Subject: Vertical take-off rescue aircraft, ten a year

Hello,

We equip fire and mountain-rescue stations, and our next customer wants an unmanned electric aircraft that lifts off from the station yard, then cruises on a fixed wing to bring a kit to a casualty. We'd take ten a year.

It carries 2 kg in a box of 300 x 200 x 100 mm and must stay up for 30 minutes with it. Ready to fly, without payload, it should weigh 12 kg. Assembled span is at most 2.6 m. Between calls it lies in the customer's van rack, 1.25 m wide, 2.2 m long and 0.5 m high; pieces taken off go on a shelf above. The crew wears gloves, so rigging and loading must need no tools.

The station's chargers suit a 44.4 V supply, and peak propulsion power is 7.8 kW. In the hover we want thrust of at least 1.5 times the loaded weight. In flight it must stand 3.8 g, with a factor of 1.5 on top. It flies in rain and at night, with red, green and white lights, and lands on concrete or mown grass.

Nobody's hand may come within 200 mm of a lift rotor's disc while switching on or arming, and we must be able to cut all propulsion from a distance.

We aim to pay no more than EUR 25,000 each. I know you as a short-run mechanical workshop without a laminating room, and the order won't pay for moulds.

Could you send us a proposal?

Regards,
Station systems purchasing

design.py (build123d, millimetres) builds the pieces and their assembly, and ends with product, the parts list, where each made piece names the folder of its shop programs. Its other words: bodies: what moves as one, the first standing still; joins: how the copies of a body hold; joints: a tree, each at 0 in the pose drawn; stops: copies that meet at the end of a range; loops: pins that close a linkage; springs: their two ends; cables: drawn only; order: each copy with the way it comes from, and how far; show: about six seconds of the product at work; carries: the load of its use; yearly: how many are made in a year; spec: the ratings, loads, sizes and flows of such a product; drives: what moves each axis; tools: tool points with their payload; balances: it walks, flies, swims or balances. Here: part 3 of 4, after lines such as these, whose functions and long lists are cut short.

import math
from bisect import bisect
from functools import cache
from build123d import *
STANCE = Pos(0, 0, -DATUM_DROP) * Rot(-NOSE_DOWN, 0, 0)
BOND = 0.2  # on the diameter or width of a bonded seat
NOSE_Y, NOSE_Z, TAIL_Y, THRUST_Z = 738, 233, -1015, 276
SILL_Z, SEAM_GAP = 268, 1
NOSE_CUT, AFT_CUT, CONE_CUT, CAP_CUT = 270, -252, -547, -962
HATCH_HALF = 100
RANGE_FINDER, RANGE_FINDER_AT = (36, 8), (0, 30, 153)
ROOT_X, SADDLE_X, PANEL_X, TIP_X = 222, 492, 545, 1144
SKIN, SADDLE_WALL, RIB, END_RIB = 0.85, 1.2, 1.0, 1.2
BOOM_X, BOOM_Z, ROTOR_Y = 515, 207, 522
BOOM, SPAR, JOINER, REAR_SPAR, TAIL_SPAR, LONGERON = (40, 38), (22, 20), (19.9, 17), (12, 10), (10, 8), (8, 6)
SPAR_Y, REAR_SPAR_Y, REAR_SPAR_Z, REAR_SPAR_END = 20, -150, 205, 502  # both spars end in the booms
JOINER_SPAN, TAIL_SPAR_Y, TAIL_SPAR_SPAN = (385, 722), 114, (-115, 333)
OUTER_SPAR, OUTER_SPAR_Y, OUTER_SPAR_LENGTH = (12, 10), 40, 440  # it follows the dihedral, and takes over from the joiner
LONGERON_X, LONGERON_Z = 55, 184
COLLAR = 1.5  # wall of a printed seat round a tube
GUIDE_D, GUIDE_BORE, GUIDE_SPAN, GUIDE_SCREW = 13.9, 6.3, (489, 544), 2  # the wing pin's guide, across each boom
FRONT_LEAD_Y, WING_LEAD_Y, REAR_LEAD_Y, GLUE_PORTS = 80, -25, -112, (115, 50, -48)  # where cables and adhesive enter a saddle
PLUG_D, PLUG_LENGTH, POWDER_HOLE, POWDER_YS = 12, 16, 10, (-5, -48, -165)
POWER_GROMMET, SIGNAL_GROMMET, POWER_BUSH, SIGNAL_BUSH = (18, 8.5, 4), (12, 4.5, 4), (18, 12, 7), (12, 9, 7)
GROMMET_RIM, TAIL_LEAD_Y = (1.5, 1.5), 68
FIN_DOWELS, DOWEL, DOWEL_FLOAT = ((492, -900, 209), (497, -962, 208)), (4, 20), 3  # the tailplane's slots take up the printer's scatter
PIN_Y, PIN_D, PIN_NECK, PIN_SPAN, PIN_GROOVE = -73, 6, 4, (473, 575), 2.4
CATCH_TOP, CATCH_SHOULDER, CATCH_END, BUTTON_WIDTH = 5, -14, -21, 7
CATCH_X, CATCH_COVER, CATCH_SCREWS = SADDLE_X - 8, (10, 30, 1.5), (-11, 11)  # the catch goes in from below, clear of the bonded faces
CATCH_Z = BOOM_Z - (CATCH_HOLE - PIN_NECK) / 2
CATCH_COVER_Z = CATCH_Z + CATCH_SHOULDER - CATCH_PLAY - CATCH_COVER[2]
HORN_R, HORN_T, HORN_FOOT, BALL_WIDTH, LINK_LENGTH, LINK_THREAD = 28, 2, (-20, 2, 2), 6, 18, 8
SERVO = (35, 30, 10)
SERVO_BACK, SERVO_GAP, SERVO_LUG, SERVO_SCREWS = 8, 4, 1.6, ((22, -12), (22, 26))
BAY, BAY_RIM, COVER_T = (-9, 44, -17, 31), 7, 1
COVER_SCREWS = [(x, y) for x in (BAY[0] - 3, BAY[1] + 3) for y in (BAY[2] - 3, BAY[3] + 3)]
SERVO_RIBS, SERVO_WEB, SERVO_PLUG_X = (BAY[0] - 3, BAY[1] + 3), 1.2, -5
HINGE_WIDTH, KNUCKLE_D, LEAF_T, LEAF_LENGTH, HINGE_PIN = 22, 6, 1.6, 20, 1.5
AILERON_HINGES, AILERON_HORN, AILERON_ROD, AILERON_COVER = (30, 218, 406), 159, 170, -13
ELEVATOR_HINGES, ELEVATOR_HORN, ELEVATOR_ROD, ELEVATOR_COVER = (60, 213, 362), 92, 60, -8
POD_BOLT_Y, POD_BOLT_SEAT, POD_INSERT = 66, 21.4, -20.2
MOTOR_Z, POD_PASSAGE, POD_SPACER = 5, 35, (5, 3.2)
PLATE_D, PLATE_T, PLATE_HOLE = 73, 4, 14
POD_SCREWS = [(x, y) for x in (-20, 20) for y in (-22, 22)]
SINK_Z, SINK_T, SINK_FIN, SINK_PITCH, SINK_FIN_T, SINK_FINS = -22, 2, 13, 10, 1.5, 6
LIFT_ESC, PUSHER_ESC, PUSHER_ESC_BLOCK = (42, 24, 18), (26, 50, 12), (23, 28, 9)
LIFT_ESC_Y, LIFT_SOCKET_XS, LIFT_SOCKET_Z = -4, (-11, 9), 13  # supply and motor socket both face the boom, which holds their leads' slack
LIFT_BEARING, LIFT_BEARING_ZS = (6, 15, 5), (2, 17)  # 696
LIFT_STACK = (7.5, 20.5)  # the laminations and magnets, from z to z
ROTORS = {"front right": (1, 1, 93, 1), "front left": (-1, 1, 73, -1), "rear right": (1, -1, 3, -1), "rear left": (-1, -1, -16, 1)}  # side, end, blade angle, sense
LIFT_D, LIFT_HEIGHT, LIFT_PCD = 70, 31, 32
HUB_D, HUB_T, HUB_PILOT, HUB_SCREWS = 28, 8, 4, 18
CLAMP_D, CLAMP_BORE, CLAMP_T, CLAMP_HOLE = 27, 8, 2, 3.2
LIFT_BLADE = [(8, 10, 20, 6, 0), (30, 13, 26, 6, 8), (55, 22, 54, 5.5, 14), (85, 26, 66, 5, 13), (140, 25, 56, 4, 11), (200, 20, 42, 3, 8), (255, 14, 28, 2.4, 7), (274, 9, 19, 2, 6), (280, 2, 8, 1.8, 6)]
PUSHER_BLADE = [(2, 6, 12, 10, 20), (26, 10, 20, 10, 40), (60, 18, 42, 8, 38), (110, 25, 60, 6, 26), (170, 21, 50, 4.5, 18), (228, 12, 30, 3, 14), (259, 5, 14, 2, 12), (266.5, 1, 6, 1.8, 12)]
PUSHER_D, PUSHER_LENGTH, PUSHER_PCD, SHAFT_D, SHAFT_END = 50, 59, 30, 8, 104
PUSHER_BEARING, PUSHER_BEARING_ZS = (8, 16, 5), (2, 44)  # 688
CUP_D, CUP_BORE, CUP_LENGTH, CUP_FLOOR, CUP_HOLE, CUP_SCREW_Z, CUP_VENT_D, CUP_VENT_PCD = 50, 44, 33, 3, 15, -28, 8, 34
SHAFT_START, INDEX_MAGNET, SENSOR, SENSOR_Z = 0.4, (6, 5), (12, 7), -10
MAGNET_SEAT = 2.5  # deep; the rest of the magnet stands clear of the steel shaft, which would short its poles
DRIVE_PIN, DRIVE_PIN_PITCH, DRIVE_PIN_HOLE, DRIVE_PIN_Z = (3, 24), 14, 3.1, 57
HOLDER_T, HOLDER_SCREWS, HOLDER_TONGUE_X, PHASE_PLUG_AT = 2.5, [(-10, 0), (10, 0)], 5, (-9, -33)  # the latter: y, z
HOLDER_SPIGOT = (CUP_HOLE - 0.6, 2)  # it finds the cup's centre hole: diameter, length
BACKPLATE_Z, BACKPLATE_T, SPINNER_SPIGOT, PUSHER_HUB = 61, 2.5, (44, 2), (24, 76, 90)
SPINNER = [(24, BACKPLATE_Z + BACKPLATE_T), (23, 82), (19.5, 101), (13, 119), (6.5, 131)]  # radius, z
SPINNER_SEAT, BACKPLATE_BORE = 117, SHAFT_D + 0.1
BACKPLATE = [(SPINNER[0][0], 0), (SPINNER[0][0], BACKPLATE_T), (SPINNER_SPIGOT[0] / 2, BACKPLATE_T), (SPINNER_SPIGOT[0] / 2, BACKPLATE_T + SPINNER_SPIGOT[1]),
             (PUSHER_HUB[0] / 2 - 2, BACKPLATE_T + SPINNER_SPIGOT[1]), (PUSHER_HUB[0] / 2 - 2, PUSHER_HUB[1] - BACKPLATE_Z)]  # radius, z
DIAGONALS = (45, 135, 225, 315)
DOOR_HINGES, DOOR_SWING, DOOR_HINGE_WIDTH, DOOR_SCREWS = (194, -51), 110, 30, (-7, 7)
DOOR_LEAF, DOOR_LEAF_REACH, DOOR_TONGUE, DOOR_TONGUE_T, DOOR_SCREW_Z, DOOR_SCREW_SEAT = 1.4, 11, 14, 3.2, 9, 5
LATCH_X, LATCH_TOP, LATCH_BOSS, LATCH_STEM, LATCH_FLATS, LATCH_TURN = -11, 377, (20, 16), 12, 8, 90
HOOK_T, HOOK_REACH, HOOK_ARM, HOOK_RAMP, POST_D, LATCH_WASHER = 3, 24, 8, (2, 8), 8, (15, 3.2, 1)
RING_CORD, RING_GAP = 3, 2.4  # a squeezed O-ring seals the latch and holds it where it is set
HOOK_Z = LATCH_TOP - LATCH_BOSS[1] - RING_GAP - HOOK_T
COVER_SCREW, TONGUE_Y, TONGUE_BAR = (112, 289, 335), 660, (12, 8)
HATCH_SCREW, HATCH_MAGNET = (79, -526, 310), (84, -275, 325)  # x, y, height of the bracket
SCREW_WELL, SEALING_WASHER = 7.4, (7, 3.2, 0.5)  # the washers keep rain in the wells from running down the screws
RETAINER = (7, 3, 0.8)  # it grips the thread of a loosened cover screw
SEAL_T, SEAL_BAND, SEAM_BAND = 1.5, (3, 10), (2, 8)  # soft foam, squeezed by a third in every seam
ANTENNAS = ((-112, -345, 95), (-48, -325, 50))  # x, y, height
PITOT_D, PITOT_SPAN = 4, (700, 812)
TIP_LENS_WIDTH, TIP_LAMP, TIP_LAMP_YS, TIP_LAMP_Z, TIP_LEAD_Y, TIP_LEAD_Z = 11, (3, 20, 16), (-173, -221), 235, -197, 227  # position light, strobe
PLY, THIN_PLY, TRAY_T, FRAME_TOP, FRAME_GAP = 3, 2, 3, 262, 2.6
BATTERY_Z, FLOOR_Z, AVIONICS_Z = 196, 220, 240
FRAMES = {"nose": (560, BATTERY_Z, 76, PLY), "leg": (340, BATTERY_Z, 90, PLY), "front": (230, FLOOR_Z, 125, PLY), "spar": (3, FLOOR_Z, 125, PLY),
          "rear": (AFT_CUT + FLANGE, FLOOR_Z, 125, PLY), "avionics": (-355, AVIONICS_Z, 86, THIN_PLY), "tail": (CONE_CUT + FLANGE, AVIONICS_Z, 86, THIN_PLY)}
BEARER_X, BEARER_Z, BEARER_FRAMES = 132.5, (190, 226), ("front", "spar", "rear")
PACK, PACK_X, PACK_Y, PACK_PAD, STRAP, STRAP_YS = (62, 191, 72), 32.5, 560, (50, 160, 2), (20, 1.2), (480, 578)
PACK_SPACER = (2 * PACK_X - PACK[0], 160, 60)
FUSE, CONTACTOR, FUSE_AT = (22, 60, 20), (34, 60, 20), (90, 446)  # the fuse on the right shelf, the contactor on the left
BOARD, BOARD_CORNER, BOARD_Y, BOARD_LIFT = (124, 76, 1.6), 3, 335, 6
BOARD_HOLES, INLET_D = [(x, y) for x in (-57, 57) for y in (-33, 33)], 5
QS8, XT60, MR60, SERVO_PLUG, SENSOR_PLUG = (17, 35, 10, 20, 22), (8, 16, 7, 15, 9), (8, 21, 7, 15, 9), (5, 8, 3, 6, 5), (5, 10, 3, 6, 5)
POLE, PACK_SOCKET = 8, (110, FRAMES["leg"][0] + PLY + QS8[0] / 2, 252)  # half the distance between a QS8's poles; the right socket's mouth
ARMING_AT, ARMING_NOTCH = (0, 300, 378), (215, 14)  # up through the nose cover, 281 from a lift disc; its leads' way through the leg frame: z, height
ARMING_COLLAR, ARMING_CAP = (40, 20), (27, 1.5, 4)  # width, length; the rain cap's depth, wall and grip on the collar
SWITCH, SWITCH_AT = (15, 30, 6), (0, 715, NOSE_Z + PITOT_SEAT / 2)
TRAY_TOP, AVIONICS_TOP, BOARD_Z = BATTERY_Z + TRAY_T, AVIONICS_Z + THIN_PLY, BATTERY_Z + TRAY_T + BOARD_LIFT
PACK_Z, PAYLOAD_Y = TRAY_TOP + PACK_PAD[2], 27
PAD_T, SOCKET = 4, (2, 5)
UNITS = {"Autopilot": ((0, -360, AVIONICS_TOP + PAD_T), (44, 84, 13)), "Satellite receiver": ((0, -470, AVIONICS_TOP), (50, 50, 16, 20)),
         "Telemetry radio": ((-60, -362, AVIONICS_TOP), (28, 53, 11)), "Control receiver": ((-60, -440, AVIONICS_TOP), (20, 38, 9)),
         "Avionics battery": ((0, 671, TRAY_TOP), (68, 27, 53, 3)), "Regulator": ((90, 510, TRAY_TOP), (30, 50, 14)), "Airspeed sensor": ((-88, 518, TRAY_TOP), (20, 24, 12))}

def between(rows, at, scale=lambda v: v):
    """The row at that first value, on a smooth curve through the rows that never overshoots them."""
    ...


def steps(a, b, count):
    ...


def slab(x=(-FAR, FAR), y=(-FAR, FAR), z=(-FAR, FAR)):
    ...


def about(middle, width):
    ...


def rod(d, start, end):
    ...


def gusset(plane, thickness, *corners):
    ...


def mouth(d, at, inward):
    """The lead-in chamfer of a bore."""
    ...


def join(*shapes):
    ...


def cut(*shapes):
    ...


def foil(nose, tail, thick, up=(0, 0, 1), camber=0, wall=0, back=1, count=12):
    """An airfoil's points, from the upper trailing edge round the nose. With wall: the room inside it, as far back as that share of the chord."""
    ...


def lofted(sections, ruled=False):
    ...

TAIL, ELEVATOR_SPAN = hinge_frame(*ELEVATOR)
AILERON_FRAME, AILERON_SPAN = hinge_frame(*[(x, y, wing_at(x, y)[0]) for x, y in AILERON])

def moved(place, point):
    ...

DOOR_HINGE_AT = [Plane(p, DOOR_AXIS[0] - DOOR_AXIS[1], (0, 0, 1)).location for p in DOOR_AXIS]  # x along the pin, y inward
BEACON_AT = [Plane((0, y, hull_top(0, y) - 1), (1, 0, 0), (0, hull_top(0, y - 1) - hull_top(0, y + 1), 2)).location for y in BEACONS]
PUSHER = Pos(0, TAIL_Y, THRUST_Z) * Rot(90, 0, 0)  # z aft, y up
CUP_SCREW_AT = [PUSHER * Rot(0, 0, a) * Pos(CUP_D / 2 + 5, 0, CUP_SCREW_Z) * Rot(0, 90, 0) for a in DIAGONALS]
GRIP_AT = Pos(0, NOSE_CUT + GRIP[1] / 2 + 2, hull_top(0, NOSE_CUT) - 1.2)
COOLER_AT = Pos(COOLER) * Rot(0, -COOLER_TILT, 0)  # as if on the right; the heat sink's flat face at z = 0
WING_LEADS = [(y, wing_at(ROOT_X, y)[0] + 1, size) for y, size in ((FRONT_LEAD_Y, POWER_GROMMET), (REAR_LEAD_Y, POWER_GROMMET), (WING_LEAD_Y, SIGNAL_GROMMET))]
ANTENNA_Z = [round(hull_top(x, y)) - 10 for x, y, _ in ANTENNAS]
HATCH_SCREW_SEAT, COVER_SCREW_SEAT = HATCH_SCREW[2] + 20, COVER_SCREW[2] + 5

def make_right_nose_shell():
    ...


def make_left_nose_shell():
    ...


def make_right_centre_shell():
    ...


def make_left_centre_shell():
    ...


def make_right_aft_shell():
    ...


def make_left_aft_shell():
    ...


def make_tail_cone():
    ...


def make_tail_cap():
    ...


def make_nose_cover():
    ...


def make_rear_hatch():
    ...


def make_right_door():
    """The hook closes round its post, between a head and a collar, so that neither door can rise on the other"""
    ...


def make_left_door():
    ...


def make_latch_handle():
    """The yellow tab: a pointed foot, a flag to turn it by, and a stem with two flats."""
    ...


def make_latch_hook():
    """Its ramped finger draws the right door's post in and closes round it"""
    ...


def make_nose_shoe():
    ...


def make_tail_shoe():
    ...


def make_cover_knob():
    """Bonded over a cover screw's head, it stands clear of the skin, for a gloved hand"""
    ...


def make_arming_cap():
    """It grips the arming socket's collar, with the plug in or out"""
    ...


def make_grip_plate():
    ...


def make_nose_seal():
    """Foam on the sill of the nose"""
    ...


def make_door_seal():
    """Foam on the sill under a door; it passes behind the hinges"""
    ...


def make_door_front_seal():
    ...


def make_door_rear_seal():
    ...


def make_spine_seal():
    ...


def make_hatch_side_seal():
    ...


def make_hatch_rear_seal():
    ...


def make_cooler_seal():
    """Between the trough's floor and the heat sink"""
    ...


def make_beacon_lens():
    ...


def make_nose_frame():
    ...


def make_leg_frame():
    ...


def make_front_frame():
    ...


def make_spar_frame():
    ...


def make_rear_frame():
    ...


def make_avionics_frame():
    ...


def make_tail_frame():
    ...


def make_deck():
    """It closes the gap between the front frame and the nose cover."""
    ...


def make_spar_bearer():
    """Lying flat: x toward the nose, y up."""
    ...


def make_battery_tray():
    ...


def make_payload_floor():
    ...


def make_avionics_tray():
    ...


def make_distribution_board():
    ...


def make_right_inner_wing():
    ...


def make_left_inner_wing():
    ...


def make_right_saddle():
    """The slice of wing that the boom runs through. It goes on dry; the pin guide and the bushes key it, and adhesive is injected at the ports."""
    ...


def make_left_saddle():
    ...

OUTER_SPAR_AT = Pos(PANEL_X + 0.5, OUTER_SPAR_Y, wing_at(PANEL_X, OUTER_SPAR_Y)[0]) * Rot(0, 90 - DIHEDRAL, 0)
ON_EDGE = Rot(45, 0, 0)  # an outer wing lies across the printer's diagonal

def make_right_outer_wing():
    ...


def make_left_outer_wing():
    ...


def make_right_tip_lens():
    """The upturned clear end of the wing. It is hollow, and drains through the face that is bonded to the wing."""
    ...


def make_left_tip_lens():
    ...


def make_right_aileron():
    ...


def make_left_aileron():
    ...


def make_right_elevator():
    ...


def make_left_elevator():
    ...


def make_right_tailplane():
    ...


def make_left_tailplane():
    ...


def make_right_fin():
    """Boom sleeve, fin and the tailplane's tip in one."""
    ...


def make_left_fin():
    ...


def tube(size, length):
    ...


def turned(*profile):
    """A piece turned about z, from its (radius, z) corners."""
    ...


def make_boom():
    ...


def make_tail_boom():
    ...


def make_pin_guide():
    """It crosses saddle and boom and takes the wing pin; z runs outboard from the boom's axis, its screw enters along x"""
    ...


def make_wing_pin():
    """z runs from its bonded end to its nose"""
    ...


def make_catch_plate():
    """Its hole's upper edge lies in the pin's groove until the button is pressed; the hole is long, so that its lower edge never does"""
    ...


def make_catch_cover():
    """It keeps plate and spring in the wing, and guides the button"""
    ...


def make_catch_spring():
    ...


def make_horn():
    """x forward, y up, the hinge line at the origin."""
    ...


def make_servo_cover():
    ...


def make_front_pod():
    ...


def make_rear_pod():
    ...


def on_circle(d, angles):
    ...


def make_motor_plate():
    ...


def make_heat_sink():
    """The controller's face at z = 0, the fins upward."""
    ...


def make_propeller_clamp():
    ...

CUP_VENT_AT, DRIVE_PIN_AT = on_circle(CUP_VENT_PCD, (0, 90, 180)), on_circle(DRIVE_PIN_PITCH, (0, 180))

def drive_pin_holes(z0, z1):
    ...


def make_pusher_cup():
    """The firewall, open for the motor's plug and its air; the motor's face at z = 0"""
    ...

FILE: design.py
def make_sensor_holder():
    """On the cup's floor it holds the angle sensor before the shaft's magnet; the motor's plug is taped to its tongue. The motor's face at z = 0"""
    (y, z), boss, front, rear = PHASE_PLUG_AT, SENSOR[0] / 2 + COLLAR, SENSOR_Z - RIB, HOLDER_SPIGOT[1] - CUP_FLOOR
    with BuildPart() as p:
        with BuildSketch(Plane.XY.offset(-CUP_FLOOR)):
            SlotCenterToCenter(2 * HOLDER_SCREWS[1][0], 6.5)
            with Locations(*HOLDER_SCREWS):
                Circle(1.2, mode=Mode.SUBTRACT)
        extrude(amount=-HOLDER_T)
        join(rod(2 * boss, (0, 0, -CUP_FLOOR), (0, 0, front)), rod(HOLDER_SPIGOT[0], (0, 0, -CUP_FLOOR), (0, 0, rear)))
        join(gusset(Plane.YZ.offset(HOLDER_TONGUE_X + HOLDER_T / 2), HOLDER_T, (3, SENSOR_Z + 2), (-5, SENSOR_Z + 2), (y - 7, z + MR60[4]), (y - 7, z + 0.5), (y + 7, z + 0.5)))
        cut(rod(SENSOR[0] + BOND, (0, 0, 0), (0, 0, SENSOR_Z)), slab(about(0, SENSOR_PLUG[0]), about(0, SENSOR_PLUG[1]), (0, front)))
        cut(mouth(SENSOR[0] + BOND, (0, 0, rear), (0, 0, -1)))
    return p.part


def make_backplate():
    with BuildPart() as p:
        join(turned((BACKPLATE_BORE / 2, 0), *BACKPLATE, (BACKPLATE_BORE / 2, BACKPLATE[-1][1])))
        cut(*drive_pin_holes(0, BACKPLATE[-1][1]))
    return p.part


def make_spinner():
    base, tip = SPINNER[0][1], SPINNER[-1][1]
    inner = [(SPINNER_SPIGOT[0] / 2 + BOND, base), (21.4, 82), (17.8, 101), (13.6, SPINNER_SEAT - 4)]
    with BuildPart() as p:
        with BuildSketch(Plane.XZ):
            with BuildLine():
                Spline(*SPINNER)
                Polyline(SPINNER[-1], (3.2, tip), (3.2, SPINNER_SEAT), (1.7, SPINNER_SEAT), (1.7, SHAFT_END), (4, SHAFT_END), (4, inner[-1][1]), *inner[::-1], SPINNER[0])
            make_face()
        revolve(axis=Axis.Z)
        with BuildSketch(Plane.YZ):  # notches for the blades
            with Locations((0, base + 10)):
                RectangleRounded(22, 40, 8)
        extrude(amount=30, both=True, mode=Mode.SUBTRACT)
    return p.part


# ---------------------------------------------------------------- bought parts

def blade(rows):
    """One blade along x; it lifts toward +z when it turns anticlockwise."""
    sections = []
    for r in [rows[0][0] + (rows[-1][0] - rows[0][0]) * (1 - math.cos(t)) / 2 for t in steps(0.25, math.pi, 16)]:
        lead, chord, thick, angle = between(rows, r)
        way, up = (Vector(0, math.cos(math.radians(a)), math.sin(math.radians(a))) for a in (angle, angle + 90))
        sections.append(foil(Vector(r, 0, 0) + way * lead, Vector(r, 0, 0) + way * (lead - chord), thick, up, 0.02, count=6))
    return lofted(sections)


@cache
def make_anticlockwise_propeller():
    with BuildPart() as p:
        Cylinder(HUB_D / 2, HUB_T, align=(Align.CENTER, Align.CENTER, Align.MIN))
        join(*[Pos(0, 0, HUB_T / 2 + 0.5) * Rot(0, 0, a) * blade(LIFT_BLADE) for a in (0, 180)])
        cut(rod(HUB_PILOT + 0.05, (0, 0, -1), (0, 0, 20)), *[rod(3.1, (x, y, -1), (x, y, 20)) for x, y in on_circle(HUB_SCREWS, (0, 180))])
    return p.part


def make_clockwise_propeller():
    return mirror(make_anticlockwise_propeller(), Plane.XZ)


def make_pusher_propeller():
    d, z0, z1 = PUSHER_HUB
    with BuildPart() as p:
        Cylinder(d / 2, z1 - z0)
        join(*[Rot(180, 0, a) * blade(PUSHER_BLADE) for a in (0, 180)])
        cut(rod(SHAFT_D + 0.1, (0, 0, -20), (0, 0, 20)), *drive_pin_holes(-20, DRIVE_PIN_Z + DRIVE_PIN[1] + 1 - (z0 + z1) / 2))
    return p.part


def motor_base(d, thick, hub, height, bearing, pcd, thread):
    """An outrunner's base, with a tube for its two bearings: bore, outside, width."""
    seat, width = bearing[1] / 2, bearing[2]
    with BuildPart() as p:
        join(turned((seat, 0), (d / 2, 0), (d / 2, thick), (hub / 2, thick), (hub / 2, height), (seat, height), (seat, height - width),
                    (seat - 1, height - width), (seat - 1, width + 2), (seat, width + 2)))
        cut(*[rod(thread, (x, y, -1), (x, y, thick + 1)) for x, y in on_circle(pcd, DIAGONALS)])
    return p.part


def winding(hub, d, teeth, z0, z1):
    """A stator's laminations, with a coil on each tooth."""
    coil = 0.62 * math.pi * d * 0.7 / teeth
    with BuildPart() as p:
        with BuildSketch(Plane.XY.offset(z0)):
            Circle(d * 0.33)
            with PolarLocations(d / 2 - 1.2, teeth):
                Rectangle(1.6, 0.75 * math.pi * d / teeth)
            Circle(hub / 2, mode=Mode.SUBTRACT)
        extrude(amount=z1 - z0)
        with BuildSketch(Plane.XY.offset(z0 - 2)):
            with PolarLocations(d * 0.39 - 0.5, teeth):
                Rectangle(d * 0.22 - 2, coil)
        extrude(amount=z1 - z0 + 4)
    return p.part


def magnets(bore, count, z0, z1):
    return [Rot(0, 0, 360 * k / count) * slab((bore / 2 - 2.2, bore / 2 + 0.2), about(0, 0.7 * math.pi * bore / count), (z0, z1)) for k in range(count)]


def make_lift_base():
    return motor_base(52, 5, 21, LIFT_BEARING_ZS[1] + LIFT_BEARING[2], LIFT_BEARING, LIFT_PCD, 3)


def make_lift_winding():
    return winding(21, 62, 24, *LIFT_STACK)

def make_lift_bell():
    r, shaft = LIFT_D / 2, LIFT_BEARING[0] / 2 - 0.02
    with BuildPart() as p:
        join(turned((0, 0.4), (4.5, 0.4), (4.5, 1.9), (shaft, 1.9), (shaft, 22.1), (4.4, 22.1), (4.4, 23), (13, 23), (r - 1.5, 24), (r - 1.5, 7), (r, 7), (r, 25), (r - 1, 26),
                    (HUB_D / 2, 28), (HUB_D / 2, LIFT_HEIGHT), (HUB_PILOT / 2, LIFT_HEIGHT), (HUB_PILOT / 2, LIFT_HEIGHT + 6), (0, LIFT_HEIGHT + 6)))
        join(*magnets(LIFT_D - 3, 28, *LIFT_STACK))
        cut(*[rod(3, (x, y, LIFT_HEIGHT - 7), (x, y, LIFT_HEIGHT + 1)) for x, y in on_circle(HUB_SCREWS, (0, 180))])
    return p.part


def make_pusher_base():
    with BuildPart() as p:
        join(motor_base(PUSHER_D, 8, 19, PUSHER_BEARING_ZS[1] + PUSHER_BEARING[2], PUSHER_BEARING, PUSHER_PCD, 4))
        cut(*[Rot(0, 0, a) * slab((11.5, 30), about(0, 13), (2.5, 6)) for a in (0, 90, 180, 270)], *[rod(CUP_VENT_D, (x, y, -1), (x, y, 9)) for x, y in CUP_VENT_AT])
    return p.part


def make_pusher_winding():
    return winding(19, 42, 12, 13, 43)


def make_pusher_bell():
    r, shaft = PUSHER_D / 2, SHAFT_D / 2
    with BuildPart() as p:
        join(turned((0, SHAFT_START), (5.5, SHAFT_START), (5.5, 1.9), (shaft - 0.02, 1.9), (shaft - 0.02, 49.1), (5.3, 49.1), (5.3, 56), (r - 1.5, 56), (r - 1.5, 9), (r, 9), (r, PUSHER_LENGTH - 1),
                    (r - 1, PUSHER_LENGTH), (10, PUSHER_LENGTH), (10, BACKPLATE_Z), (shaft, BACKPLATE_Z), (shaft, SHAFT_END), (0, SHAFT_END)))
        join(*magnets(PUSHER_D - 3, 14, 13, 43))
        cut(*[Rot(0, 0, a) * slab((18, 30), about(0, 13), (49, 55)) for a in range(0, 360, 45)], rod(3, (0, 0, SHAFT_END - 10), (0, 0, SHAFT_END + 1)))
        cut(rod(INDEX_MAGNET[0] + 0.1, (0, 0, 0), (0, 0, SHAFT_START + MAGNET_SEAT)), *drive_pin_holes(DRIVE_PIN_Z - 2, BACKPLATE_Z))
    return p.part


def make_bearing(bore, outside, width):
    return tube((outside, bore), width)


def make_case(width, length, height, corner=2):
    """A unit in a plain case, standing on z = 0."""
    with BuildPart() as p:
        with BuildSketch():
            RectangleRounded(width, length, corner)
        extrude(amount=height)
        chamfer(p.edges().group_by(Axis.Z)[-1], min(corner / 2, height / 4))
    return p.part


def make_unit(width, length, height, corner=2):
    """An avionics unit, with a plain strip for its sockets at each end."""
    with BuildPart() as p:
        join(make_case(width, length, height, corner))
        join(slab(about(0, max(width - 2 * corner - 2, 10)), about(0, length + 2 * SOCKET[0]), about(height / 2, SOCKET[1])))
    return p.part


def make_strap():
    half, top = PACK_X + PACK[0] / 2, PACK_Z + PACK[2] - BATTERY_Z
    with BuildPart() as p:
        with BuildSketch(Plane.XZ):
            with Locations((0, top / 2)):
                RectangleRounded(2 * (half + STRAP[1]), top + 2 * STRAP[1], STRAP[1])
                Rectangle(2 * half, top, mode=Mode.SUBTRACT)
        extrude(amount=STRAP[0] / 2, both=True)
    return p.part


def make_servo_case():
    length, width, thick = SERVO
    x0 = HORN_T / 2 + SERVO_GAP
    with BuildPart() as p:
        join(slab((x0, x0 + length), (-SERVO_BACK, width - SERVO_BACK), about(0, thick)))
        fillet(p.edges().filter_by(Axis.X), 1)
        for x, y in SERVO_SCREWS:
            join(slab(about(x, 7), about(y * 0.95, 8), about(0, SERVO_LUG)))
            cut(rod(2.4, (x, y, -2), (x, y, 2)))
        cut(rod(5.05, (x0, 0, 0), (x0 + 8, 0, 0)))
    return p.part


def make_servo_arm():
    """The servo's splined output with its aluminium arm."""
    with BuildPart() as p:
        with BuildSketch(Plane.YZ):
            with Locations((0, -HORN_R / 2)):
                SlotCenterToCenter(HORN_R, 7, rotation=90)
            with Locations((0, -HORN_R)):
                Circle(1, mode=Mode.SUBTRACT)
        extrude(amount=HORN_T / 2, both=True)
        join(rod(5, (0, 0, 0), (HORN_T / 2 + SERVO_GAP + 8, 0, 0)), rod(8, (-HORN_T / 2 - 1, 0, 0), (HORN_T / 2 + SERVO_GAP - 0.2, 0, 0)))
    return p.part


def make_link_ball():
    a, b = about(BALL_WIDTH / 2, 3.1)
    return turned((1.05, 0), (2.6, 0), (2.6, a), (2, a), (2, b), (2.6, b), (2.6, BALL_WIDTH), (1.05, BALL_WIDTH))


def make_link_socket():
    with BuildPart() as p:
        Cylinder(4, 3)
        join(rod(2.8, (3, 0, 0), (7, 0, 0)), rod(5, (6, 0, 0), (LINK_LENGTH, 0, 0)))
        cut(rod(4.06, (0, 0, -2), (0, 0, 2)), rod(3, (LINK_LENGTH - LINK_THREAD - 2, 0, 0), (LINK_LENGTH, 0, 0)))
    return p.part


def knuckles(width, d, pin, outer):
    """The barrel of a hinge about x: the two outer knuckles with the pin, or the middle one. Also the room for the other leaf's."""
    third = width / 4
    span = lambda d, x0, x1: rod(d, (x0, 0, 0), (x1, 0, 0))
    if outer:
        return [span(d, -width / 2, -third), span(d, third, width / 2), span(pin, -third - 1, third + 1)], [span(d + 0.4, -third, third)]
    return [span(d, 0.1 - third, third - 0.1) - span(pin + 0.06, -third, third)], [span(d + 0.4, -width, 0.1 - third), span(d + 0.4, third - 0.1, width), span(pin + 0.06, -width, width)]


def make_control_hinge(fixed):
    barrel, room = knuckles(HINGE_WIDTH, KNUCKLE_D, HINGE_PIN, fixed)
    with BuildPart() as p:
        join(slab(about(0, HINGE_WIDTH), (0, LEAF_LENGTH if fixed else -LEAF_LENGTH), about(0, LEAF_T)))
        cut(*room)
        join(*barrel)
    return p.part


def make_door_hinge(fixed):
    way = -1 if fixed else 1
    barrel, room = knuckles(DOOR_HINGE_WIDTH, 4.4, 2, fixed)
    width = about(0, DOOR_HINGE_WIDTH)
    with BuildPart() as p:
        join(slab(width, (0, DOOR_LEAF_REACH), (way * 0.1, way * (DOOR_LEAF + 0.1))), slab(width, (DOOR_LEAF_REACH - DOOR_TONGUE_T, DOOR_LEAF_REACH), (way * 0.1, way * DOOR_TONGUE)))
        cut(*room)
        join(*barrel)
        if fixed:  # lugs that stop the open door
            join(*[Rot(DOOR_SWING, 0, 0) * slab((x, x + 5), (0, 3.2), (DOOR_LEAF + 0.1, DOOR_LEAF + 1.3)) for x in (width[0], width[1] - 5)])
        else:
            cut(*[rod(2, (x, 0, DOOR_SCREW_Z), (x, 20, DOOR_SCREW_Z)) for x in DOOR_SCREWS])
    return p.part


def make_wing_socket():
    return turned((0, -PLUG_LENGTH), (PLUG_D / 2, -PLUG_LENGTH), (PLUG_D / 2, 0), (3.6, 0), (3.6, -6), (0, -6))


def make_wing_plug():
    return turned((0, -5.5), (3, -5.5), (3.5, -5), (3.5, 0), (PLUG_D / 2, 0), (PLUG_D / 2, PLUG_LENGTH), (0, PLUG_LENGTH))


def plug_nose(size, grow=0):
    """Two bevelled corners key it."""
    x, y = (size[0] - 2 + grow) / 2, (size[1] - 2 + grow) / 2
    return gusset(Plane.XY.offset(size[2] / 2), size[2], (-x, -y), (x, -y), (x, y - x / 2), (x / 2, y), (-x / 2, y), (-x, y - x / 2))


def make_socket(size):
    """Its mouth at z = 0, facing down."""
    with BuildPart() as p:
        join(slab(about(0, size[0]), about(0, size[1]), (0, size[3])))
        cut(plug_nose(size))
    return p.part


def make_plug(size, loop=False):
    with BuildPart() as p:
        join(plug_nose(size, 0.04), slab(about(0, size[0] - 1), about(0, size[1] - 1), (-size[4], 0)))
        if loop:
            cut(rod(12, (-10, 0, 8.5 - size[4]), (10, 0, 8.5 - size[4])))
    return p.part


def socket_at(x, y, z, inward):
    """A level socket's mouth, lying flat."""
    return Plane((x, y, z), (0, 0, 1), inward).location


LIFT_SOCKETS = [socket_at(x, LIFT_ESC[1] / 2, LIFT_SOCKET_Z, (0, -1, 0)) for x in LIFT_SOCKET_XS]
PUSHER_SOCKETS = [*[socket_at(0, way * PUSHER_ESC_BLOCK[1] / 2, PUSHER_ESC[2] + PUSHER_ESC_BLOCK[2] / 2, (0, -way, 0)) for way in (1, -1)],
                  Pos(0, 0, PUSHER_ESC[2] + PUSHER_ESC_BLOCK[2]) * Rot(180, 0, 90)]


def make_controller(size, sockets, block=None):
    """A potted speed controller, with one socket for its supply, one for its motor and, on the pusher's, one for the angle sensor."""
    with BuildPart() as p:
        join(make_case(*size))
        if block:
            join(slab(about(0, block[0]), about(0, block[1]), (size[2], size[2] + block[2])))
        cut(*[at * plug_nose(plug) for at, plug in zip(sockets, (XT60, MR60, SENSOR_PLUG))])
    return p.part


def make_angle_sensor():
    """Its socket's mouth at z = 0, its chip at the other end."""
    with BuildPart() as p:
        Cylinder(SENSOR[0] / 2, SENSOR[1], align=(Align.CENTER, Align.CENTER, Align.MIN))
        cut(plug_nose(SENSOR_PLUG))
    return p.part


def make_grommet(d, bore, length):
    """Its rim stands on z = 0."""
    rim, thick = d / 2 + GROMMET_RIM[0], GROMMET_RIM[1]
    return turned((bore / 2, -length), (d / 2, -length), (d / 2, 0), (rim, 0), (rim, thick), (bore / 2, thick))


def make_range_finder():
    r, height = RANGE_FINDER[0] / 2, RANGE_FINDER[1]
    return turned((0, 0), (r, 0), (r, height - 3), (r - 3, height), (r - 7, height), (r - 8, height - 1), (0, height - 1))


def make_antenna(height):
    return turned((0, 0), (2, 0), (2, 16), (1.3, 20), (1.3, height + 9), (0.8, height + 10), (0, height + 10))


def make_screw(d, length, head):
    """head: "cap" ISO 4762, "button" ISO 7380, "pan" for thread-forming screws."""
    r, h, crown = {"cap": ({2: 1.9, 3: 2.75, 4: 3.5}.get(d), d, 0.9), "button": (0.95 * d, 0.55 * d, 0.5), "pan": (0.95 * d, 0.83 * d, 0.67)}[head]
    tip = (0.1 * d, 0.8 * d) if head == "pan" else (0.38 * d, 0.12 * d)
    with BuildPart() as p:
        join(turned((0, -length), (tip[0], -length), (d / 2, tip[1] - length), (d / 2, 0), (r, 0), (r, h * (crown - 0.2)), (r * crown, h), (0, h)))
        with BuildSketch(Plane.XY.offset(h)):
            RegularPolygon(0.38 * d, 6)
        extrude(amount=-0.5 * h, mode=Mode.SUBTRACT)
    return p.part


def make_lock_nut(d, flats, body, height):
    with BuildPart() as p:
        with BuildSketch():
            RegularPolygon(flats / 2, 6, major_radius=False)
        extrude(amount=body)
        join(rod(0.94 * flats, (0, 0, 0), (0, 0, height)))
        cut(rod(d, (0, 0, 0), (0, 0, height)))
    return p.part


# ---------------------------------------------------------------- places

def left(place, flat="x"):
    """The place on the left side for a piece that is its own mirror image across that axis, or for a mirrored piece ("x")."""
    plane, flip = Plane(place), lambda v, way=1: Vector(-v.X, v.Y, v.Z) * way
    return Plane(flip(plane.origin), flip(plane.x_dir, -1 if flat == "x" else 1), flip(plane.z_dir, -1 if flat == "z" else 1)).location


def both(*places, flat="x"):
    return [*places, *(left(place, flat) for place in places)]


def copies(piece, places):
    return [STANCE * place * piece for place in places]


DATUM = [Pos()]
OUTBOARD, FLIP, UPRIGHT = Rot(0, 90, 0), Rot(180, 0, 0), Rot(90, 0, 0)
SIDEWAYS = Plane.YZ.location  # a flat piece, standing fore and aft
ON_BOOM = Pos(BOOM_X, 0, BOOM_Z)
PODS = [Pos(side * BOOM_X, end * ROTOR_Y, BOOM_Z) for side, end, _, _ in ROTORS.values()]
MOTORS = [at * Pos(0, 0, MOTOR_Z) for at in PODS]
INWARD = [at * Rot(0, 0, 90 + 90 * end) for at, (_, end, _, _) in zip(PODS, ROTORS.values())]  # the pods, with y along the boom toward the wing
CONTROLLERS = [at * Pos(0, LIFT_ESC_Y, SINK_Z) for at in INWARD]
BELLS = [at * Rot(0, 0, angle) for at, (_, _, angle, _) in zip(MOTORS, ROTORS.values())]
HUBS = [at * Pos(0, 0, LIFT_HEIGHT) for at in BELLS]
POD_BOLTS = [Pos(side * BOOM_X, y, BOOM_Z) for side in (1, -1) for y in (ROTOR_Y - POD_BOLT_Y, POD_BOLT_Y - ROTOR_Y, -POD_BOLT_Y - ROTOR_Y)]
PUSHER_BELL = PUSHER * Rot(0, 0, 27)
CONTROLS = {"right aileron": (AILERON_FRAME, 1), "left aileron": (AILERON_FRAME, -1), "right elevator": (TAIL, 1), "left elevator": (TAIL, -1)}
LINKAGES = [(AILERON_HINGES, AILERON_HORN, AILERON_ROD, AILERON_COVER)] * 2 + [(ELEVATOR_HINGES, ELEVATOR_HORN, ELEVATOR_ROD, ELEVATOR_COVER)] * 2
COOLER_LEFT = left(COOLER_AT)
KEY_RIGHT = Rot(0, 0, 90) * FLIP  # a QS8 socket, mouth up, with its keyed plus pole on the right
PACK_PLUGS = [Pos(side * PACK_SOCKET[0], *PACK_SOCKET[1:]) * KEY_RIGHT for side in (1, -1)]  # alike, not mirrored: either pack fits either socket
SENSOR_PLACE, PHASE_PLUG = PUSHER * Pos(0, 0, SENSOR_Z), PUSHER * Pos(HOLDER_TONGUE_X - (MR60[0] - 1) / 2, *PHASE_PLUG_AT) * FLIP
ROD_X = -HORN_T / 2 - BALL_WIDTH / 2
SERVO_SOCKET = Pos(SERVO_PLUG_X, SERVO_SCREWS[1][1] - (SERVO_WEB + SERVO_PLUG[0]) / 2, -1) * Rot(0, 0, 90)  # on the bay's front web


def on_controls(places, flat="x"):
    """Places on each of the four linkages; places(hinges, horn, rod, cover) gives them in the right one's frame."""
    return [at * p if side > 0 else left(at * p, flat) for (at, side), sizes in zip(CONTROLS.values(), LINKAGES) for p in places(*sizes)]


def unit(name):
    at, size = UNITS[name]
    return copies((make_case if "battery" in name else make_unit)(*size), [Pos(at)])


def frame_at(name):
    return [Pos(0, FRAMES[name][0] + FRAMES[name][3], 0) * UPRIGHT]


if __name__ == "__main__":
    hinge_places = on_controls(lambda hinges, *_: [Pos(x, 0, 0) for x in hinges])
    servo_places = lambda flat: on_controls(lambda _, horn, length, cover: [Pos(horn, length, 0)], flat)
    ball_places = lambda x: on_controls(lambda _, horn, length, cover: [Pos(horn + x, y, -HORN_R) * Rot(0, -90, 0) for y in (0, length)])
    rod_places = on_controls(lambda _, horn, length, cover: [Pos(horn + ROD_X, LINK_LENGTH - LINK_THREAD, -HORN_R) * UPRIGHT])
    board_places = lambda z: [Pos(x, BOARD_Y + y, z) for x, y in BOARD_HOLES]
    cooler_places = lambda z: [COOLER_LEFT * Pos(x, y, z) * FLIP for x, y in POD_SCREWS]
    root_places = [Pos(ROOT_X, y, z) * OUTBOARD for y, z, _ in WING_LEADS]
    bush_places = lambda *ys: [Pos(side * (SADDLE_X + BOND), y, BOOM_Z) * Rot(0, side * 90, 0) for side in (1, -1) for y in ys]
    lamp_place = lambda k: Pos(TIP_X + 1, TIP_LAMP_YS[k], TIP_LAMP_Z) * SIDEWAYS
    servo_plug_places = on_controls(lambda _, horn, length, cover: [Pos(horn, length, 0) * SERVO_SOCKET], "y")
    tip_lamp = make_case(TIP_LAMP[1], TIP_LAMP[2], TIP_LAMP[0], 1)
    at_xyz = lambda point, dz=0: both(Pos(point) * Pos(0, 0, dz))
    m3_insert, magnet = turned((1.5, 0), (2, 0), (2, -4), (1.5, -4)), turned((0, 0), (3, 0), (3, 3), (0, 3))
    assembly = Compound(children=[
        *copies(make_right_centre_shell(), DATUM),  # Right centre shell
        *copies(make_left_centre_shell(), DATUM),  # Left centre shell
        *copies(make_right_nose_shell(), DATUM),  # Right nose shell
        *copies(make_left_nose_shell(), DATUM),  # Left nose shell
        *copies(make_right_aft_shell(), DATUM),  # Right aft shell
        *copies(make_left_aft_shell(), DATUM),  # Left aft shell
        *copies(make_tail_cone(), DATUM),  # Tail cone
        *copies(make_tail_cap(), DATUM),  # Tail cap
        *copies(make_nose_cover(), DATUM),  # Nose cover
        *copies(make_grip_plate(), [GRIP_AT]),  # Grip plate
        *copies(make_nose_shoe(), [STANCE.inverse()]),  # Nose shoe
        *copies(make_tail_shoe(), [STANCE.inverse() * Pos(side * BOOM_X, 0, 0) for side in (1, -1)]),  # Tail shoe
        *copies(make_range_finder(), [Pos(RANGE_FINDER_AT) * FLIP]),  # Range finder
        *copies(make_nose_seal(), [Pos(0, 0, SILL_Z)]),  # Nose seal
        *copies(make_screw(3, 10, "cap"), at_xyz((*COVER_SCREW[:2], COVER_SCREW_SEAT), SEALING_WASHER[2])),  # Cover screw
        *copies(make_cover_knob(), at_xyz((*COVER_SCREW[:2], COVER_SCREW_SEAT), SEALING_WASHER[2])),  # Cover knob
        *copies(tube(RETAINER[:2], RETAINER[2]), at_xyz(COVER_SCREW, 1 - RETAINER[2])),  # Screw retainer
        *copies(make_rear_hatch(), DATUM),  # Rear hatch
        *copies(make_screw(3, 25, "button"), at_xyz((*HATCH_SCREW[:2], HATCH_SCREW_SEAT), SEALING_WASHER[2])),  # Hatch screw
        *copies(tube(SEALING_WASHER[:2], SEALING_WASHER[2]), at_xyz((*COVER_SCREW[:2], COVER_SCREW_SEAT)) + at_xyz((*HATCH_SCREW[:2], HATCH_SCREW_SEAT))),  # Sealing washer
        *copies(magnet, at_xyz(HATCH_MAGNET, -3) + at_xyz(HATCH_MAGNET)),  # Hatch magnet
        *copies(make_hatch_side_seal(), both(Pos(HATCH_HALF - SEAM_GAP + SEAL_T / 2, 0, 0) * SIDEWAYS, flat="z")),  # Hatch side seal
        *copies(make_hatch_rear_seal(), [Pos(0, CONE_CUT + SEAM_GAP - SEAL_T / 2, 0) * UPRIGHT]),  # Hatch rear seal
        *copies(m3_insert, at_xyz(COVER_SCREW) + at_xyz(HATCH_SCREW) + [at * Pos(0, 0, POD_INSERT) for at in POD_BOLTS] + cooler_places(0)),  # Insert
        *copies(make_right_door(), DATUM),  # Right door
        *copies(make_left_door(), DATUM),  # Left door
        *copies(make_door_seal(), [Pos(0, 0, SILL_Z), left(Pos(0, 0, SILL_Z + SEAL_T), "z")]),  # Door seal
        *copies(make_door_front_seal(), both(Pos(0, NOSE_CUT - SEAM_GAP + SEAL_T / 2, 0) * UPRIGHT, flat="z")),  # Door front seal
        *copies(make_door_rear_seal(), both(Pos(0, AFT_CUT + SEAM_GAP - SEAL_T / 2, 0) * UPRIGHT, flat="z")),  # Door rear seal
        *copies(make_spine_seal(), [Pos((SEAM_GAP - SEAL_T) / 2, 0, 0) * SIDEWAYS]),  # Spine seal
        *copies(make_door_hinge(True), both(*DOOR_HINGE_AT)),  # Door hinge base
        *copies(make_door_hinge(False), both(*DOOR_HINGE_AT)),  # Door hinge leaf
        *copies(make_screw(2, 6, "cap"), both(*[at * Pos(x, DOOR_SCREW_SEAT, DOOR_SCREW_Z) * UPRIGHT for at in DOOR_HINGE_AT for x in DOOR_SCREWS])),  # Door screw
        *copies(make_latch_handle(), [Pos(LATCH_X, 0, LATCH_TOP)]),  # Latch handle
        *copies(Solid.make_torus((LATCH_STEM + RING_CORD) / 2, RING_CORD / 2), [Pos(LATCH_X, 0, HOOK_Z + HOOK_T + RING_GAP / 2)]),  # Latch ring
        *copies(make_latch_hook(), [Pos(LATCH_X, 0, HOOK_Z)]),  # Latch hook
        *copies(tube(LATCH_WASHER[:2], LATCH_WASHER[2]), [Pos(LATCH_X, 0, HOOK_Z - LATCH_WASHER[2])]),  # Latch washer
        *copies(make_screw(2.9, 9.5, "pan"), [Pos(LATCH_X, 0, HOOK_Z - LATCH_WASHER[2]) * FLIP]),  # Latch screw
        *copies(make_beacon_lens(), BEACON_AT),  # Beacon lens
        *copies(turned((0, 0), (7, 0), (7, 1.6), (3, 1.6), (2, 3.6), (0, 3.6)), BEACON_AT),  # Beacon lamp
        *copies(make_antenna(ANTENNAS[0][2]), [Pos(*ANTENNAS[0][:2], ANTENNA_Z[0])]),  # Telemetry antenna
        *copies(make_antenna(ANTENNAS[1][2]), [Pos(*ANTENNAS[1][:2], ANTENNA_Z[1])]),  # Control antenna
        *copies(tube((PITOT_D, 2), PITOT_SPAN[1] - PITOT_SPAN[0]), [Pos(0, PITOT_SPAN[1], NOSE_Z) * UPRIGHT]),  # Pitot tube
        *copies(make_nose_frame(), frame_at("nose")),  # Nose frame
        *copies(make_leg_frame(), frame_at("leg")),  # Leg frame
        *copies(make_front_frame(), frame_at("front")),  # Front frame
        *copies(make_deck(), [Pos(0, 0, FRAME_TOP)]),  # Deck
        *copies(make_spar_frame(), frame_at("spar")),  # Spar frame
        *copies(make_rear_frame(), frame_at("rear")),  # Rear frame
        *copies(make_avionics_frame(), frame_at("avionics")),  # Avionics frame
        *copies(make_tail_frame(), frame_at("tail")),  # Tail frame
        *copies(tube(LONGERON, 600), both(Pos(LONGERON_X, FRAMES["leg"][0] + PLY + 2, LONGERON_Z) * UPRIGHT)),  # Longeron
        *copies(make_spar_bearer(), [Pos(side * BEARER_X, 0, 0) * SIDEWAYS for side in (1, -1)]),  # Spar bearer
        *copies(make_battery_tray(), [Pos(0, 0, BATTERY_Z)]),  # Battery tray
        *copies(make_payload_floor(), [Pos(0, 0, FLOOR_Z)]),  # Payload floor
        *copies(make_avionics_tray(), [Pos(0, 0, AVIONICS_Z)]),  # Avionics tray
        *copies(make_case(*PACK_PAD), both(Pos(PACK_X, PACK_Y, TRAY_TOP))),  # Battery pad
        *copies(make_case(*PACK, 4), both(Pos(PACK_X, PACK_Y, PACK_Z))),  # Flight battery
        *copies(Box(*PACK_SPACER), [Pos(0, PACK_Y, PACK_Z + PACK[2] / 2)]),  # Battery spacer
        *copies(make_socket(QS8), PACK_PLUGS),  # Battery socket
        *copies(make_plug(QS8), PACK_PLUGS),  # Battery plug
        *copies(make_case(*FUSE), [Pos(*FUSE_AT, TRAY_TOP)]),  # Main fuse
        *copies(make_case(*CONTACTOR), [left(Pos(*FUSE_AT, TRAY_TOP))]),  # Contactor
        *copies(make_strap(), [Pos(0, y, BATTERY_Z) for y in STRAP_YS]),  # Battery strap
        *copies(make_distribution_board(), [Pos(0, BOARD_Y, BOARD_Z)]),  # Distribution board
        *copies(tube((6, 3.2), BOARD_LIFT), board_places(TRAY_TOP)),  # Board spacer
        *copies(make_screw(3, 16, "button"), board_places(BOARD_Z + BOARD[2])),  # Board screw
        *copies(make_lock_nut(3, 5.5, 2.4, 4), [p * FLIP for p in board_places(BATTERY_Z)]),  # Board nut
        *copies(make_socket(QS8), [Pos(ARMING_AT) * KEY_RIGHT]),  # Arming socket
        *copies(make_plug(QS8, True), [Pos(ARMING_AT) * KEY_RIGHT]),  # Arming plug
        *copies(make_arming_cap(), [Pos(ARMING_AT) * Pos(0, 0, -ARMING_CAP[2])]),  # Arming cap
        *copies(make_case(40, 70, PAD_T, 1), [Pos(UNITS["Autopilot"][0]) * Pos(0, 0, -PAD_T)]),  # Damping pad
        *unit("Autopilot"),  # Autopilot
        *unit("Satellite receiver"),  # Satellite receiver
        *unit("Telemetry radio"),  # Telemetry radio
        *unit("Control receiver"),  # Control receiver
        *unit("Avionics battery"),  # Avionics battery
        *copies(make_case(*SWITCH), [Pos(SWITCH_AT)]),  # Avionics switch
        *unit("Regulator"),  # Regulator
        *unit("Airspeed sensor"),  # Airspeed sensor
        *copies(make_controller(PUSHER_ESC, PUSHER_SOCKETS, PUSHER_ESC_BLOCK), [COOLER_LEFT]),  # Pusher controller
        *copies(make_cooler_seal(), [COOLER_LEFT]),  # Cooler seal
        *copies(make_screw(3, 8, "button"), cooler_places(-SINK_T)),  # Cooler screw
        *copies(make_grommet(*POWER_GROMMET), both(*root_places[:2])),  # Power grommet
        *copies(make_grommet(*SIGNAL_GROMMET), both(root_places[2], TAIL * Pos(0, TAIL_LEAD_Y, 0) * OUTBOARD)),  # Signal grommet
        *copies(tube(SPAR, 2 * PANEL_X - 1), [Pos(0.5 - PANEL_X, SPAR_Y, BOOM_Z) * OUTBOARD]),  # Main spar
        *copies(tube(REAR_SPAR, 2 * REAR_SPAR_END), [Pos(-REAR_SPAR_END, REAR_SPAR_Y, REAR_SPAR_Z) * OUTBOARD]),  # Rear spar
        *copies(make_right_inner_wing(), DATUM),  # Right inner wing
        *copies(make_left_inner_wing(), DATUM),  # Left inner wing
        *copies(make_right_saddle(), DATUM),  # Right saddle
        *copies(make_left_saddle(), DATUM),  # Left saddle
        *copies(make_boom(), both(ON_BOOM)),  # Boom
        *copies(make_pin_guide(), both(ON_BOOM * Pos(0, PIN_Y, 0) * OUTBOARD * Rot(0, 0, 180), flat="y")),  # Pin guide
        *copies(make_screw(GUIDE_SCREW, 16, "cap"), both(ON_BOOM * Pos(0, PIN_Y, BOOM[0] / 2))),  # Guide screw
        *copies(tube(SIGNAL_BUSH[:2], SIGNAL_BUSH[2]), bush_places(WING_LEAD_Y)),  # Cable bush
        *copies(tube(POWER_BUSH[:2], POWER_BUSH[2]), bush_places(FRONT_LEAD_Y, REAR_LEAD_Y)),  # Power bush
        *copies(make_tail_boom(), both(ON_BOOM)),  # Tail boom
        *copies(make_catch_plate(), both(Pos(CATCH_X, PIN_Y, CATCH_Z) * SIDEWAYS)),  # Catch plate
        *copies(make_catch_spring(), both(Pos(CATCH_X, PIN_Y, CATCH_Z + CATCH_TOP))),  # Catch spring
        *copies(make_catch_cover(), both(Pos(CATCH_X, PIN_Y, CATCH_COVER_Z))),  # Catch cover
        *copies(make_screw(2.2, 6.5, "pan"), [Pos(side * CATCH_X, PIN_Y + y, CATCH_COVER_Z) * FLIP for side in (1, -1) for y in CATCH_SCREWS]),  # Catch screw
        *copies(make_wing_socket(), both(Pos(PANEL_X, WING_LEAD_Y, BOOM_Z) * OUTBOARD)),  # Wing socket
        *copies(make_right_outer_wing(), [ON_EDGE.inverse()]),  # Right outer wing
        *copies(make_left_outer_wing(), [ON_EDGE.inverse()]),  # Left outer wing
        *copies(tube(JOINER, JOINER_SPAN[1] - JOINER_SPAN[0]), both(Pos(JOINER_SPAN[0], SPAR_Y, BOOM_Z) * OUTBOARD)),  # Wing joiner
        *copies(tube(OUTER_SPAR, OUTER_SPAR_LENGTH), both(OUTER_SPAR_AT)),  # Outer spar
        *copies(make_wing_pin(), both(Pos(PIN_SPAN[1], PIN_Y, BOOM_Z) * OUTBOARD.inverse())),  # Wing pin
        *copies(make_wing_plug(), both(Pos(PANEL_X, WING_LEAD_Y, BOOM_Z) * OUTBOARD)),  # Wing plug
        *copies(make_right_tip_lens(), DATUM),  # Right tip lens
        *copies(make_left_tip_lens(), DATUM),  # Left tip lens
        *copies(tip_lamp, [lamp_place(0)]),  # Green lamp
        *copies(tip_lamp, [left(lamp_place(0))]),  # Red lamp
        *copies(tip_lamp, both(lamp_place(1))),  # Tip strobe
        *copies(make_right_aileron(), [AILERON_FRAME]),  # Right aileron
        *copies(make_left_aileron(), [left(AILERON_FRAME)]),  # Left aileron
        *copies(tube(TAIL_SPAR, TAIL_SPAR_SPAN[1] - TAIL_SPAR_SPAN[0]), both(TAIL * Pos(TAIL_SPAR_SPAN[0], TAIL_SPAR_Y, 0) * OUTBOARD)),  # Tail spar
        *copies(make_right_tailplane(), [TAIL]),  # Right tailplane
        *copies(make_left_tailplane(), [left(TAIL)]),  # Left tailplane
        *copies(make_right_elevator(), [TAIL]),  # Right elevator
        *copies(make_left_elevator(), [left(TAIL)]),  # Left elevator
        *copies(make_right_fin(), DATUM),  # Right fin
        *copies(make_left_fin(), DATUM),  # Left fin
        *copies(rod(DOWEL[0], (0, 0, 0), (0, 0, DOWEL[1])), both(*[Pos(x - DOWEL[1] / 2, y, z) * OUTBOARD for x, y, z in FIN_DOWELS])),  # Fin dowel
        *copies(make_control_hinge(True), hinge_places),  # Hinge base
        *copies(make_control_hinge(False), hinge_places),  # Hinge leaf

        *copies(make_horn(), on_controls(lambda _, horn, *rest: [Pos(horn, 0, 0) * SIDEWAYS], "z")),  # Horn
        *copies(make_servo_case(), servo_places("z")),  # Servo case
        *copies(make_servo_arm(), servo_places("y")),  # Servo arm
        *copies(make_socket(SERVO_PLUG), servo_plug_places),  # Servo socket
        *copies(make_plug(SERVO_PLUG), servo_plug_places),  # Servo plug
        *copies(make_screw(2.2, 6.5, "pan"), on_controls(lambda _, horn, length, cover: [Pos(horn + x, length + y, -SERVO_LUG / 2) * FLIP for x, y in SERVO_SCREWS])),  # Servo screw
        *copies(make_servo_cover(), on_controls(lambda _, horn, length, cover: [Pos(horn, length, cover - COVER_T / 2)], "z")),  # Servo cover
        *copies(make_screw(2.2, 6.5, "pan"), on_controls(lambda _, horn, length, cover: [Pos(horn + x, length + y, cover - COVER_T) * FLIP for x, y in COVER_SCREWS])),  # Servo cover screw
        *copies(make_link_ball(), ball_places(-HORN_T / 2)),  # Link ball
        *copies(make_screw(2, 8, "cap"), ball_places(-HORN_T / 2 - BALL_WIDTH)),  # Link screw
        *copies(make_link_socket(), on_controls(lambda _, horn, length, cover: [Pos(horn + ROD_X, y, -HORN_R) * SIDEWAYS * Rot(0, 0, a) for y, a in ((0, 0), (length, 180))], "y")),  # Link socket
        *copies(rod(3, (0, 0, 0), (0, 0, 2 * (LINK_LENGTH - LINK_THREAD) - AILERON_ROD)), rod_places[:2]),  # Aileron rod
        *copies(rod(3, (0, 0, 0), (0, 0, 2 * (LINK_LENGTH - LINK_THREAD) - ELEVATOR_ROD)), rod_places[2:]),  # Elevator rod
        *copies(make_front_pod(), PODS[:2]),  # Front pod
        *copies(make_rear_pod(), PODS[2:]),  # Rear pod
        *copies(make_screw(3, 45, "cap"), [at * Pos(0, 0, POD_BOLT_SEAT) for at in POD_BOLTS]),  # Pod bolt
        *copies(make_motor_plate(), [at * Pos(0, 0, MOTOR_Z - PLATE_T) for at in INWARD]),  # Motor plate
        *copies(make_screw(3, 8, "button"), [at * Pos(x, y, -PLATE_T) * FLIP for at in MOTORS for x, y in on_circle(LIFT_PCD, DIAGONALS)]),  # Motor screw
        *copies(make_heat_sink(), [at * Pos(0, 0, SINK_Z) * FLIP for at in PODS] + [COOLER_LEFT * FLIP]),  # Heat sink
        *copies(make_controller(LIFT_ESC, LIFT_SOCKETS), CONTROLLERS),  # Lift controller
        *copies(make_plug(XT60), [at * LIFT_SOCKETS[0] for at in CONTROLLERS] + [COOLER_LEFT * PUSHER_SOCKETS[0]]),  # Supply plug
        *copies(make_plug(MR60), [at * LIFT_SOCKETS[1] for at in CONTROLLERS] + [COOLER_LEFT * PUSHER_SOCKETS[1], PHASE_PLUG]),  # Motor plug
        *copies(make_socket(MR60), [PHASE_PLUG]),  # Motor socket
        *copies(make_plug(SENSOR_PLUG), [COOLER_LEFT * PUSHER_SOCKETS[2], SENSOR_PLACE]),  # Sensor plug
        *copies(tube(POD_SPACER, MOTOR_Z - PLATE_T - SINK_Z), [at * Pos(x, y, SINK_Z) for at in PODS for x, y in POD_SCREWS]),  # Pod spacer
        *copies(make_screw(3, 30, "cap"), [at * Pos(x, y, SINK_Z - SINK_T) * FLIP for at in PODS for x, y in POD_SCREWS]),  # Pod screw
        *copies(make_lift_base(), MOTORS),  # Lift motor base
        *copies(make_lift_winding(), MOTORS),  # Lift motor stator
        *copies(make_bearing(*LIFT_BEARING), [at * Pos(0, 0, z) for at in MOTORS for z in LIFT_BEARING_ZS]),  # Lift motor bearing
        *copies(make_lift_bell(), BELLS),  # Lift motor bell
        *copies(make_anticlockwise_propeller(), [HUBS[0], HUBS[3]]),  # Anticlockwise propeller
        *copies(make_clockwise_propeller(), HUBS[1:3]),  # Clockwise propeller
        *copies(make_propeller_clamp(), [at * Pos(0, 0, HUB_T) for at in HUBS]),  # Propeller clamp
        *copies(make_screw(3, 16, "button"), [at * Pos(x, y, HUB_T + CLAMP_T) for at in HUBS for x, y in on_circle(HUB_SCREWS, (0, 180))]),  # Propeller screw
        *copies(make_pusher_cup(), [PUSHER]),  # Pusher cup
        *copies(make_screw(3, 8, "button"), CUP_SCREW_AT),  # Cup screw
        *copies(make_screw(4, 10, "button"), [PUSHER * Pos(x, y, -CUP_FLOOR) * FLIP for x, y in on_circle(PUSHER_PCD, DIAGONALS)]),  # Pusher screw
        *copies(make_sensor_holder(), [PUSHER]),  # Sensor holder
        *copies(make_screw(2, 5, "cap"), [PUSHER * Pos(x, y, -CUP_FLOOR - HOLDER_T) * FLIP for x, y in HOLDER_SCREWS]),  # Holder screw
        *copies(make_angle_sensor(), [SENSOR_PLACE]),  # Angle sensor
        *copies(make_pusher_base(), [PUSHER]),  # Pusher motor base
        *copies(make_pusher_winding(), [PUSHER]),  # Pusher motor stator
        *copies(make_bearing(*PUSHER_BEARING), [PUSHER * Pos(0, 0, z) for z in PUSHER_BEARING_ZS]),  # Pusher motor bearing
        *copies(make_pusher_bell(), [PUSHER_BELL]),  # Pusher motor bell
        *copies(make_backplate(), [PUSHER_BELL * Pos(0, 0, BACKPLATE_Z)]),  # Backplate
        *copies(rod(INDEX_MAGNET[0], (0, 0, 0), (0, 0, INDEX_MAGNET[1])), [PUSHER_BELL * Pos(0, 0, SHAFT_START + MAGNET_SEAT - INDEX_MAGNET[1])]),  # Index magnet
        *copies(rod(DRIVE_PIN[0], (0, 0, 0), (0, 0, DRIVE_PIN[1])), [PUSHER_BELL * Pos(x, y, DRIVE_PIN_Z) for x, y in DRIVE_PIN_AT]),  # Drive pin
        *copies(make_pusher_propeller(), [PUSHER_BELL * Pos(0, 0, (PUSHER_HUB[1] + PUSHER_HUB[2]) / 2)]),  # Pusher propeller
        *copies(tube((16, 8.4), 1.6), [PUSHER_BELL * Pos(0, 0, PUSHER_HUB[2])]),  # Pusher washer
        *copies(make_lock_nut(8, 13, 6.8, 9.2), [PUSHER_BELL * Pos(0, 0, PUSHER_HUB[2] + 1.6)]),  # Pusher nut
        *copies(make_spinner(), [PUSHER_BELL]),  # Spinner
        *copies(make_screw(3, 20, "cap"), [PUSHER_BELL * Pos(0, 0, SPINNER_SEAT)]),  # Spinner screw
    ])


# ---------------------------------------------------------------- the product

def point(place, x=0, y=0, z=0):
    return [round(v, 3) for v in moved(STANCE * place, (x, y, z))]


def way(x, y, z, place=Pos()):
    return [round(v, 6) for v in (moved(STANCE * place, (x, y, z)) - moved(STANCE * place, (0, 0, 0))).normalized()]


def shift(x, y, z, place=Pos()):
    return [round(math.hypot(x, y, z) * v, 3) for v in way(x, y, z, place)]


def named(piece, *numbers):
    return [f"{piece}-{k}" for k in numbers or (1,)]


def share(piece, index, count):
    """The copies of a piece that belong to the index-th of several like units."""
    return named(piece, *range(index * count + 1, (index + 1) * count + 1))


def put(names, source=None, travel=60, **how):
    return {"put": [names] if isinstance(names, str) else names, **({"from": source, "travel": travel} if source else {}), **how}


def made(material, finish, *names):
    return {name: {"folder": name.lower().replace(" ", "_"), "material": material, "finish": finish} for name in names}


def handed(*names):
    return [f"{hand} {name}" for name in names for hand in ("Right", "Left")]


def bought(what, finish, material, grams, **more):
    return {"bought": what, "finish": finish, "material": material, "grams": grams, **more}


def carbon(size, length, work=""):
    grams = round(math.pi / 4 * (size[0] ** 2 - size[1] ** 2) * length * 0.00155)
    return bought(f"roll-wrapped carbon tube {size[0]} x {size[1]}, {length} long{work}", "#1e1e20 plastic", "carbon fibre", grams)


def tapped(d, pitch, start, end, male=False):
    return {"male": male, "d": d, "pitch": pitch, "from": list(start), "to": list(end)}


RED, YELLOW, WHITE, SILVER, BLACK = "#f5280f paint", "#c8f01e paint", "#e4e6ea paint", "#b4b4b8 paint", "#232326 plastic"
LIFT_MOTOR = "brushless outrunner motor 6213, 170 rpm/V, 44 V, 1.5 kW, with two 696 bearings"
PUSHER_MOTOR = "brushless outrunner motor 4130, 130 rpm/V, 44 V, 1.5 kW, with a seat for an encoder magnet, two drive holes and two 688 bearings"
SERVO_NAME = "digital wing servo 30 x 10 x 35, 7.4 V, 1 N m, steel gears, with aluminium arm"
BALL_LINK, PINNED_HINGE, DOOR_HINGE = "ball link M3 with a ball for an M2 screw", "nylon pinned hinge 22 x 40", "anodised aluminium cranked hinge 30 with stop"
ALUMINIUM, STAINLESS = "aluminium 6061-T6", "stainless steel 304"
QS8_RATING = "110 A continuous, 180 A peak"

pieces = {
    **made("PA12", RED, *handed("nose shell", "centre shell", "aft shell", "door", "tailplane", "elevator"), "Tail cone", "Tail cap", "Nose cover", "Rear hatch"),
    **made("PA12", YELLOW, *handed("inner wing", "saddle", "fin"), "Latch handle", "Cover knob"),
    **made("PA12", WHITE, *handed("outer wing", "aileron")),
    **made("PA12", SILVER, "Front pod", "Rear pod"),
    **made("PA12", "#232326 paint", "Spinner"),
    **made("PA12", "white plastic", "Sensor holder"),
    **made("resin", "clear", *handed("tip lens"), "Beacon lens"),
    **made("plywood", "plywood", *[f"{name.capitalize()} frame" for name in FRAMES], "Spar bearer", "Battery tray", "Payload floor", "Avionics tray", "Deck"),
